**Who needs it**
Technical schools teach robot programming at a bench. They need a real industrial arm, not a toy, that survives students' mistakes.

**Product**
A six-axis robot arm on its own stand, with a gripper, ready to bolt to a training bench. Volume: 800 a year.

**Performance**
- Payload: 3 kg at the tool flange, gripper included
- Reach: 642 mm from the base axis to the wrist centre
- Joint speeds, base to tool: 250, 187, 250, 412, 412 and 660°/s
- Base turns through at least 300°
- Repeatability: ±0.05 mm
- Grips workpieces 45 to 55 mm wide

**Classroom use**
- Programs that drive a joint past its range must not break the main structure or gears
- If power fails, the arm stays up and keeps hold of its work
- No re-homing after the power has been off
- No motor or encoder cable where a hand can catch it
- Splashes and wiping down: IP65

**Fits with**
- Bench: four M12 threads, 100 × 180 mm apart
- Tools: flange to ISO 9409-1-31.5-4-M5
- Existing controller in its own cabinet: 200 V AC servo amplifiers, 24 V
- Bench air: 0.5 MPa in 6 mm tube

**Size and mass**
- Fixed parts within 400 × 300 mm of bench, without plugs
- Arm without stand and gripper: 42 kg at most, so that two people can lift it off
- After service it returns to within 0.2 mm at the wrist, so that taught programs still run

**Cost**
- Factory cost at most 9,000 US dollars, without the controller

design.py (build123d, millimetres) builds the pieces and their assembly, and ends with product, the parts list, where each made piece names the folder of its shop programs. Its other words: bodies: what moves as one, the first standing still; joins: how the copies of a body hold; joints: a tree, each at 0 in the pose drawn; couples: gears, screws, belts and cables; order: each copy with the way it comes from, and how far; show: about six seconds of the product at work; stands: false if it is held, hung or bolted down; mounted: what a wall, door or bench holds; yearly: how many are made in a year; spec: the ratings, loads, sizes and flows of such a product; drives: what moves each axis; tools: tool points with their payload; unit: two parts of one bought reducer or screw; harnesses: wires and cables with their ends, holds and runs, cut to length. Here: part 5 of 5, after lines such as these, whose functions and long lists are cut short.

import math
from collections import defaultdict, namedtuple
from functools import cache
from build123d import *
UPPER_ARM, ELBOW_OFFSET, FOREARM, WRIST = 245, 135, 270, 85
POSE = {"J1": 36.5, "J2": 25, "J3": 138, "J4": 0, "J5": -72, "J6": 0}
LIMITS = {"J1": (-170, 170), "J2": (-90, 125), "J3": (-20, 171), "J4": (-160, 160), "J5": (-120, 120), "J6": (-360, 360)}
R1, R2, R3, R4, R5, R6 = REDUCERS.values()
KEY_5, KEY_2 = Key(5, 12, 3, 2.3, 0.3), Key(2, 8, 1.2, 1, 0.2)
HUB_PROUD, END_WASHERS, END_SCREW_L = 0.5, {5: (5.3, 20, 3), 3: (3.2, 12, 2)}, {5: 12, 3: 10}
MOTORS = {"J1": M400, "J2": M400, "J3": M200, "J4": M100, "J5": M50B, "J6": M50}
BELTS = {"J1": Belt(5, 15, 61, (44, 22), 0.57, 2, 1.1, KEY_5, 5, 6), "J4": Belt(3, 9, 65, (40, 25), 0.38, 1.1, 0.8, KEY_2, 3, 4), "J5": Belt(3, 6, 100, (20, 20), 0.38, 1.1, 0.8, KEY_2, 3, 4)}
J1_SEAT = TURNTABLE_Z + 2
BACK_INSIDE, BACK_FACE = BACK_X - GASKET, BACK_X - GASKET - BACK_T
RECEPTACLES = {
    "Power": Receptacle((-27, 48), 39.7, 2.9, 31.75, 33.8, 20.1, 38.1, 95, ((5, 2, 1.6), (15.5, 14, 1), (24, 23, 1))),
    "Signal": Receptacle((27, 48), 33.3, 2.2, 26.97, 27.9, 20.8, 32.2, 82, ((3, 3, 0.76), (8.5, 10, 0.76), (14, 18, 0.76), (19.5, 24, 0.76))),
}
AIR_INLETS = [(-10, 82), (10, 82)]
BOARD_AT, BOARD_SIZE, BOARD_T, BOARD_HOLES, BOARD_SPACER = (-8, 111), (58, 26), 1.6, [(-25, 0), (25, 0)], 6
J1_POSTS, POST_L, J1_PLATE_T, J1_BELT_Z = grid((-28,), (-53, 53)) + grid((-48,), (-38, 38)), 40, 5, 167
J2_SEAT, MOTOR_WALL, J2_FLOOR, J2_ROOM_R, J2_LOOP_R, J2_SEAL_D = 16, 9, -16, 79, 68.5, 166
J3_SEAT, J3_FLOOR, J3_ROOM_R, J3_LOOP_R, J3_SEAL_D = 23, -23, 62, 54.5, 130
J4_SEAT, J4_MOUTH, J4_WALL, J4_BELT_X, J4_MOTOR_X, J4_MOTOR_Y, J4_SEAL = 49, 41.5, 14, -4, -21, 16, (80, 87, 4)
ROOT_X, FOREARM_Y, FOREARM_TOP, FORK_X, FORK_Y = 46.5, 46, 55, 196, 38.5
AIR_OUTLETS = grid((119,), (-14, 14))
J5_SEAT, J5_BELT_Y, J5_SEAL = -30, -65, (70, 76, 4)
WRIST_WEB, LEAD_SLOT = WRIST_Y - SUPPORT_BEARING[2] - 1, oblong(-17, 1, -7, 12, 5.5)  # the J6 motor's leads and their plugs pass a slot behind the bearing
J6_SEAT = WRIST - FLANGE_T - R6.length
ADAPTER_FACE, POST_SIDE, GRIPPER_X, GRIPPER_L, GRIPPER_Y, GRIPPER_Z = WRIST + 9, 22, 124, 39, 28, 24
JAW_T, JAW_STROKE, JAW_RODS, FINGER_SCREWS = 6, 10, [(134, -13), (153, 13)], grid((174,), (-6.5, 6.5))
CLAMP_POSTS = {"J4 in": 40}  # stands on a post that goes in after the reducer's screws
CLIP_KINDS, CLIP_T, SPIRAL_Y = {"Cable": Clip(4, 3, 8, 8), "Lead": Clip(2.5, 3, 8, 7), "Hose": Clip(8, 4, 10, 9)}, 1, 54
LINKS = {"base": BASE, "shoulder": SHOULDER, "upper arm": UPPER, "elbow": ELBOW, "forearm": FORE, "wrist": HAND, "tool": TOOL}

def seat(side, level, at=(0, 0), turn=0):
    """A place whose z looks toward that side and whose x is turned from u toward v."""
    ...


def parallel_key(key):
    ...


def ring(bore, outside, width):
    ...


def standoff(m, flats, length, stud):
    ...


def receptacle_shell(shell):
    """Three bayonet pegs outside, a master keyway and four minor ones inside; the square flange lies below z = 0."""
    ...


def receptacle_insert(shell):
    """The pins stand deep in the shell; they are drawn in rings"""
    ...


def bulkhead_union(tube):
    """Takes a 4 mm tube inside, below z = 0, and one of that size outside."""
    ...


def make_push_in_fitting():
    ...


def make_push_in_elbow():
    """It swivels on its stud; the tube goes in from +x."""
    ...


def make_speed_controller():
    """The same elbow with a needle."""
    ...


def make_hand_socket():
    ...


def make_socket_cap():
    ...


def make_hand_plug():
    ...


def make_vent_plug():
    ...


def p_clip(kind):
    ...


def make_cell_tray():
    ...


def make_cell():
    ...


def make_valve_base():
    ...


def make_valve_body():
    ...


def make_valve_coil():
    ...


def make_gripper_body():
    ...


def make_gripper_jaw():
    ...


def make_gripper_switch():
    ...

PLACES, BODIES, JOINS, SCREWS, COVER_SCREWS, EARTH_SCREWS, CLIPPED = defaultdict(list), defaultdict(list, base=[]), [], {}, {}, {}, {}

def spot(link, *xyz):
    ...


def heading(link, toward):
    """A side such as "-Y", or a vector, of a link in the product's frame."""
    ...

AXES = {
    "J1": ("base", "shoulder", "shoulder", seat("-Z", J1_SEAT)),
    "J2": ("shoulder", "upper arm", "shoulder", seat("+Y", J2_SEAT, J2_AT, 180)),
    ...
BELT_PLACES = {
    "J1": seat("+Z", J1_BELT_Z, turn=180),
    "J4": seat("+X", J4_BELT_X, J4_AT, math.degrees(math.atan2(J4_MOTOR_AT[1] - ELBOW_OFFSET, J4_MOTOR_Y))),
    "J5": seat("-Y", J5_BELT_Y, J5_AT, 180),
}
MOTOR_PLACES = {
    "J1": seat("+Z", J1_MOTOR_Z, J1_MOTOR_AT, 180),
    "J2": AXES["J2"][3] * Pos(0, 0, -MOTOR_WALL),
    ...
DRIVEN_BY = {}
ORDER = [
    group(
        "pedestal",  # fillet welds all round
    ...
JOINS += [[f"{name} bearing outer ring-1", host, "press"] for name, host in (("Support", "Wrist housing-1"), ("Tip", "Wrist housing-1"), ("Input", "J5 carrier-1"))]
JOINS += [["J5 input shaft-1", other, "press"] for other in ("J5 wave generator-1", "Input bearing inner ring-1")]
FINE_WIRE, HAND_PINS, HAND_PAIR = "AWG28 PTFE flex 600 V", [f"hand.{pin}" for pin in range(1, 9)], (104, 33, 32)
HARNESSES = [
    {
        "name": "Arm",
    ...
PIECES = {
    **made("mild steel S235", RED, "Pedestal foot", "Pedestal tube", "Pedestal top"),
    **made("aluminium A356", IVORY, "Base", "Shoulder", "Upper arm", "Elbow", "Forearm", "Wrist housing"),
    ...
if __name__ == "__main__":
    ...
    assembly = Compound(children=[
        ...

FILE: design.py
        *[place * ring(*END_WASHERS[3]) for place in PLACES["Shaft washer M3"]],  # Shaft washer M3
        *[place * parallel_key(KEY_5) for place in PLACES["Key 5x12"]],  # Key 5x12
        *[place * parallel_key(KEY_2) for place in PLACES["Key 2x8"]],  # Key 2x8
        *[place * standoff(6, 10, POST_L, 12) for place in PLACES["Motor post"]],  # Motor post
        *[place * standoff(5, 8, CLAMP_POSTS["J4 in"], 6) for place in PLACES["Clamp post"]],  # Clamp post
        *[place * standoff(3, 5.5, BOARD_SPACER, 4) for place in PLACES["Board spacer"]],  # Board spacer
        *[place * receptacle_shell(RECEPTACLES["Power"]) for place in PLACES["Power receptacle shell"]],  # Power receptacle shell
        *[place * receptacle_insert(RECEPTACLES["Power"]) for place in PLACES["Power receptacle insert"]],  # Power receptacle insert
        *[place * receptacle_shell(RECEPTACLES["Signal"]) for place in PLACES["Signal receptacle shell"]],  # Signal receptacle shell
        *[place * receptacle_insert(RECEPTACLES["Signal"]) for place in PLACES["Signal receptacle insert"]],  # Signal receptacle insert
        *[place * bulkhead_union(6) for place in PLACES["Air inlet"]],  # Air inlet
        *[place * bulkhead_union(4) for place in PLACES["Air outlet"]],  # Air outlet
        *[place * make_push_in_fitting() for place in PLACES["Push in fitting"]],  # Push in fitting
        *[place * make_push_in_elbow() for place in PLACES["Push in elbow"]],  # Push in elbow
        *[place * make_speed_controller() for place in PLACES["Speed controller"]],  # Speed controller
        *[place * make_hand_socket() for place in PLACES["Hand socket"]],  # Hand socket
        *[place * make_socket_cap() for place in PLACES["Socket cap"]],  # Socket cap
        *[place * make_hand_plug() for place in PLACES["Hand plug"]],  # Hand plug
        *[place * make_vent_plug() for place in PLACES["Vent plug"]],  # Vent plug
        *[place * p_clip("Cable") for place in PLACES["Cable clip"]],  # Cable clip
        *[place * p_clip("Lead") for place in PLACES["Lead clip"]],  # Lead clip
        *[place * p_clip("Hose") for place in PLACES["Hose clip"]],  # Hose clip
        *[place * standoff(3, 5.5, SPIRAL_Y - FOREARM_Y, 6) for place in PLACES["Clip post 8"]],  # Clip post 8
        *[place * standoff(3, 5.5, SPIRAL_Y - WRIST_WEB, 6) for place in PLACES["Clip post 25"]],  # Clip post 25
        *[place * make_cell_tray() for place in PLACES["Cell tray"]],  # Cell tray
        *[place * make_cell() for place in PLACES["Cell"]],  # Cell
        *[place * make_valve_base() for place in PLACES["Valve base"]],  # Valve base
        *[place * make_valve_body() for place in PLACES["Valve body"]],  # Valve body
        *[place * make_valve_coil() for place in PLACES["Valve coil"]],  # Valve coil
        *[place * make_gripper_body() for place in PLACES["Gripper body"]],  # Gripper body
        *[place * make_gripper_jaw() for place in PLACES["Gripper jaw"]],  # Gripper jaw
        *[place * make_gripper_switch() for place in PLACES["Gripper switch"]],  # Gripper switch
    ])


def hinge(name, on, moves, place, **words):
    """A hinge about the z of a place in the product's frame."""
    return {"name": name, "type": "hinge", "on": on, "moves": moves, "at": list(place.position), "axis": list((place * Pos(0, 0, 1)).position - place.position), **words}


def pose(seconds, **angles):
    return {"move": {name: angle - POSE.get(name, 0) for name, angle in angles.items()}, "seconds": seconds}


CHAIN = list(zip(LIMITS, LINKS, list(LINKS)[1:], ("+Z", "+Y", "+Y", "+X", "+Y", "+X"), (J1_SEAT, J2_SEAT, J3_SEAT, J4_SEAT, J5_SEAT, J6_SEAT)))
# Rated and peak torque: the motor's through the gearing at 65 %, or the reducer's limit where that is lower; speed in degrees a second
RATINGS = {"J1": (76, 216, 250), "J2": (87, 229, 187), "J3": (42, 107, 250), "J4": (16, 44, 412), "J5": (8.3, 25, 412), "J6": (5.2, 15.6, 660)}

product = {
    "name": "Six-axis training workstation arm",
    "yearly": 800,
    "pieces": PIECES,
    "bodies": BODIES,
    "joins": JOINS,
    "joints": [
        # The ranges are the controller's, which also keeps the hand off the base and the pedestal. J1 to J5 have an end stop beyond them.
        *[hinge(axis, on, moves, LINKS[moves] * seat(side, level), range=[limit - POSE[axis] for limit in LIMITS[axis]]) for axis, on, moves, side, level in CHAIN],
        *[hinge(f"{axis} input", AXES[axis][0], f"{axis} input", LINKS[AXES[axis][0]] * place) for axis, place in BELT_PLACES.items()],
        *[hinge(f"{axis} rotor", AXES[axis][0], f"{axis} rotor", LINKS[AXES[axis][0]] * place) for axis, place in MOTOR_PLACES.items()],
        *[{"name": name, "type": "slide", "on": "tool", "moves": body, "at": spot("tool", GRIPPER_X + GRIPPER_L / 2, 0, 0), "axis": heading("tool", side), "range": [0, JAW_STROKE]} for name, body, side in (("left", "left jaw", "-Y"), ("right", "right jaw", "+Y"))],
    ],
    "couples": [
        # With the circular spline held the input turns against the output; with the hat held it turns with it, one turn more. J3's motor rides on the moving link, and J5's shafts point to the right.
        *[{"follows": f"{axis} {'input' if axis in BELTS else 'rotor'}", "drive": axis, "ratio": ratio, "between": [f"{axis} wave generator-1", f"{axis} {'flexspline' if axis in BELTS else 'circular spline'}-1"], "unit": True}
          for axis, ratio in {"J1": -R1.ratio, "J2": R2.ratio + 1, "J3": -R3.ratio - 1, "J4": -R4.ratio, "J5": R5.ratio, "J6": R6.ratio + 1}.items()],
        *[{"follows": f"{axis} rotor", "drive": f"{axis} input", "between": [f"{axis} motor pulley-1", f"{axis} input pulley-1"], "belt": f"{axis} belt-1"} for axis in BELTS],
    ],
    "drives": [
        *[{"joint": axis, "by": DRIVEN_BY[axis][:2], "rated": rated, "peak": peak, "speed": speed, "brake": bool(MOTORS[axis].brake)} for axis, (rated, peak, speed) in RATINGS.items()],
        # One valve works both jaws, and the gripper's own pinion keeps them in step; they are listed as two drives
        *[{"joint": name, "by": ["Gripper body-1", f"Gripper jaw-{n}"], "rated": 100, "peak": 150, "speed": 100} for n, name in enumerate(("left", "right"), 1)],
    ],
    "tools": [{"on": "Tool flange-1", "at": spot("tool", WRIST, 0, 0), "payload_kg": 3}],
    "harnesses": HARNESSES,
    "order": ORDER,
    "show": [
        pose(1.2, J1=-20, J2=35, J3=110, J5=35),
        pose(0.7, J2=45, J3=108, J5=27),
        pose(0.4, left=JAW_STROKE, right=JAW_STROKE),
        pose(1, J1=20, J2=0, J3=90, J4=90, J5=45, J6=180),
        pose(1.3, J1=100, J2=45, J3=100, J4=0, J5=-55, J6=0),
        pose(0.4, left=0, right=0),
        pose(1, **POSE),
    ],
    "stands": False,
    "mounted": ["Pedestal foot-1"],
    # 37 kg for the arm, and an estimated 10 kg for pedestal, valve and gripper
    "spec": {
        "grams": 47000,
        "ip": 65,
        "loads": [{"on": "Tool flange-1", "newtons": 90, "way": [0, 0, -1], "at": spot("tool", WRIST, 0, 0)}],  # the payload, lifted at twice gravity
        "flows": [{"of": "air", "bar": 5, "in": spot("base", BACK_FACE - 12, *AIR_INLETS[0]), "out": spot("forearm", *AIR_OUTLETS[0], FOREARM_TOP + 12), "bore": 2.5}],
    },
}
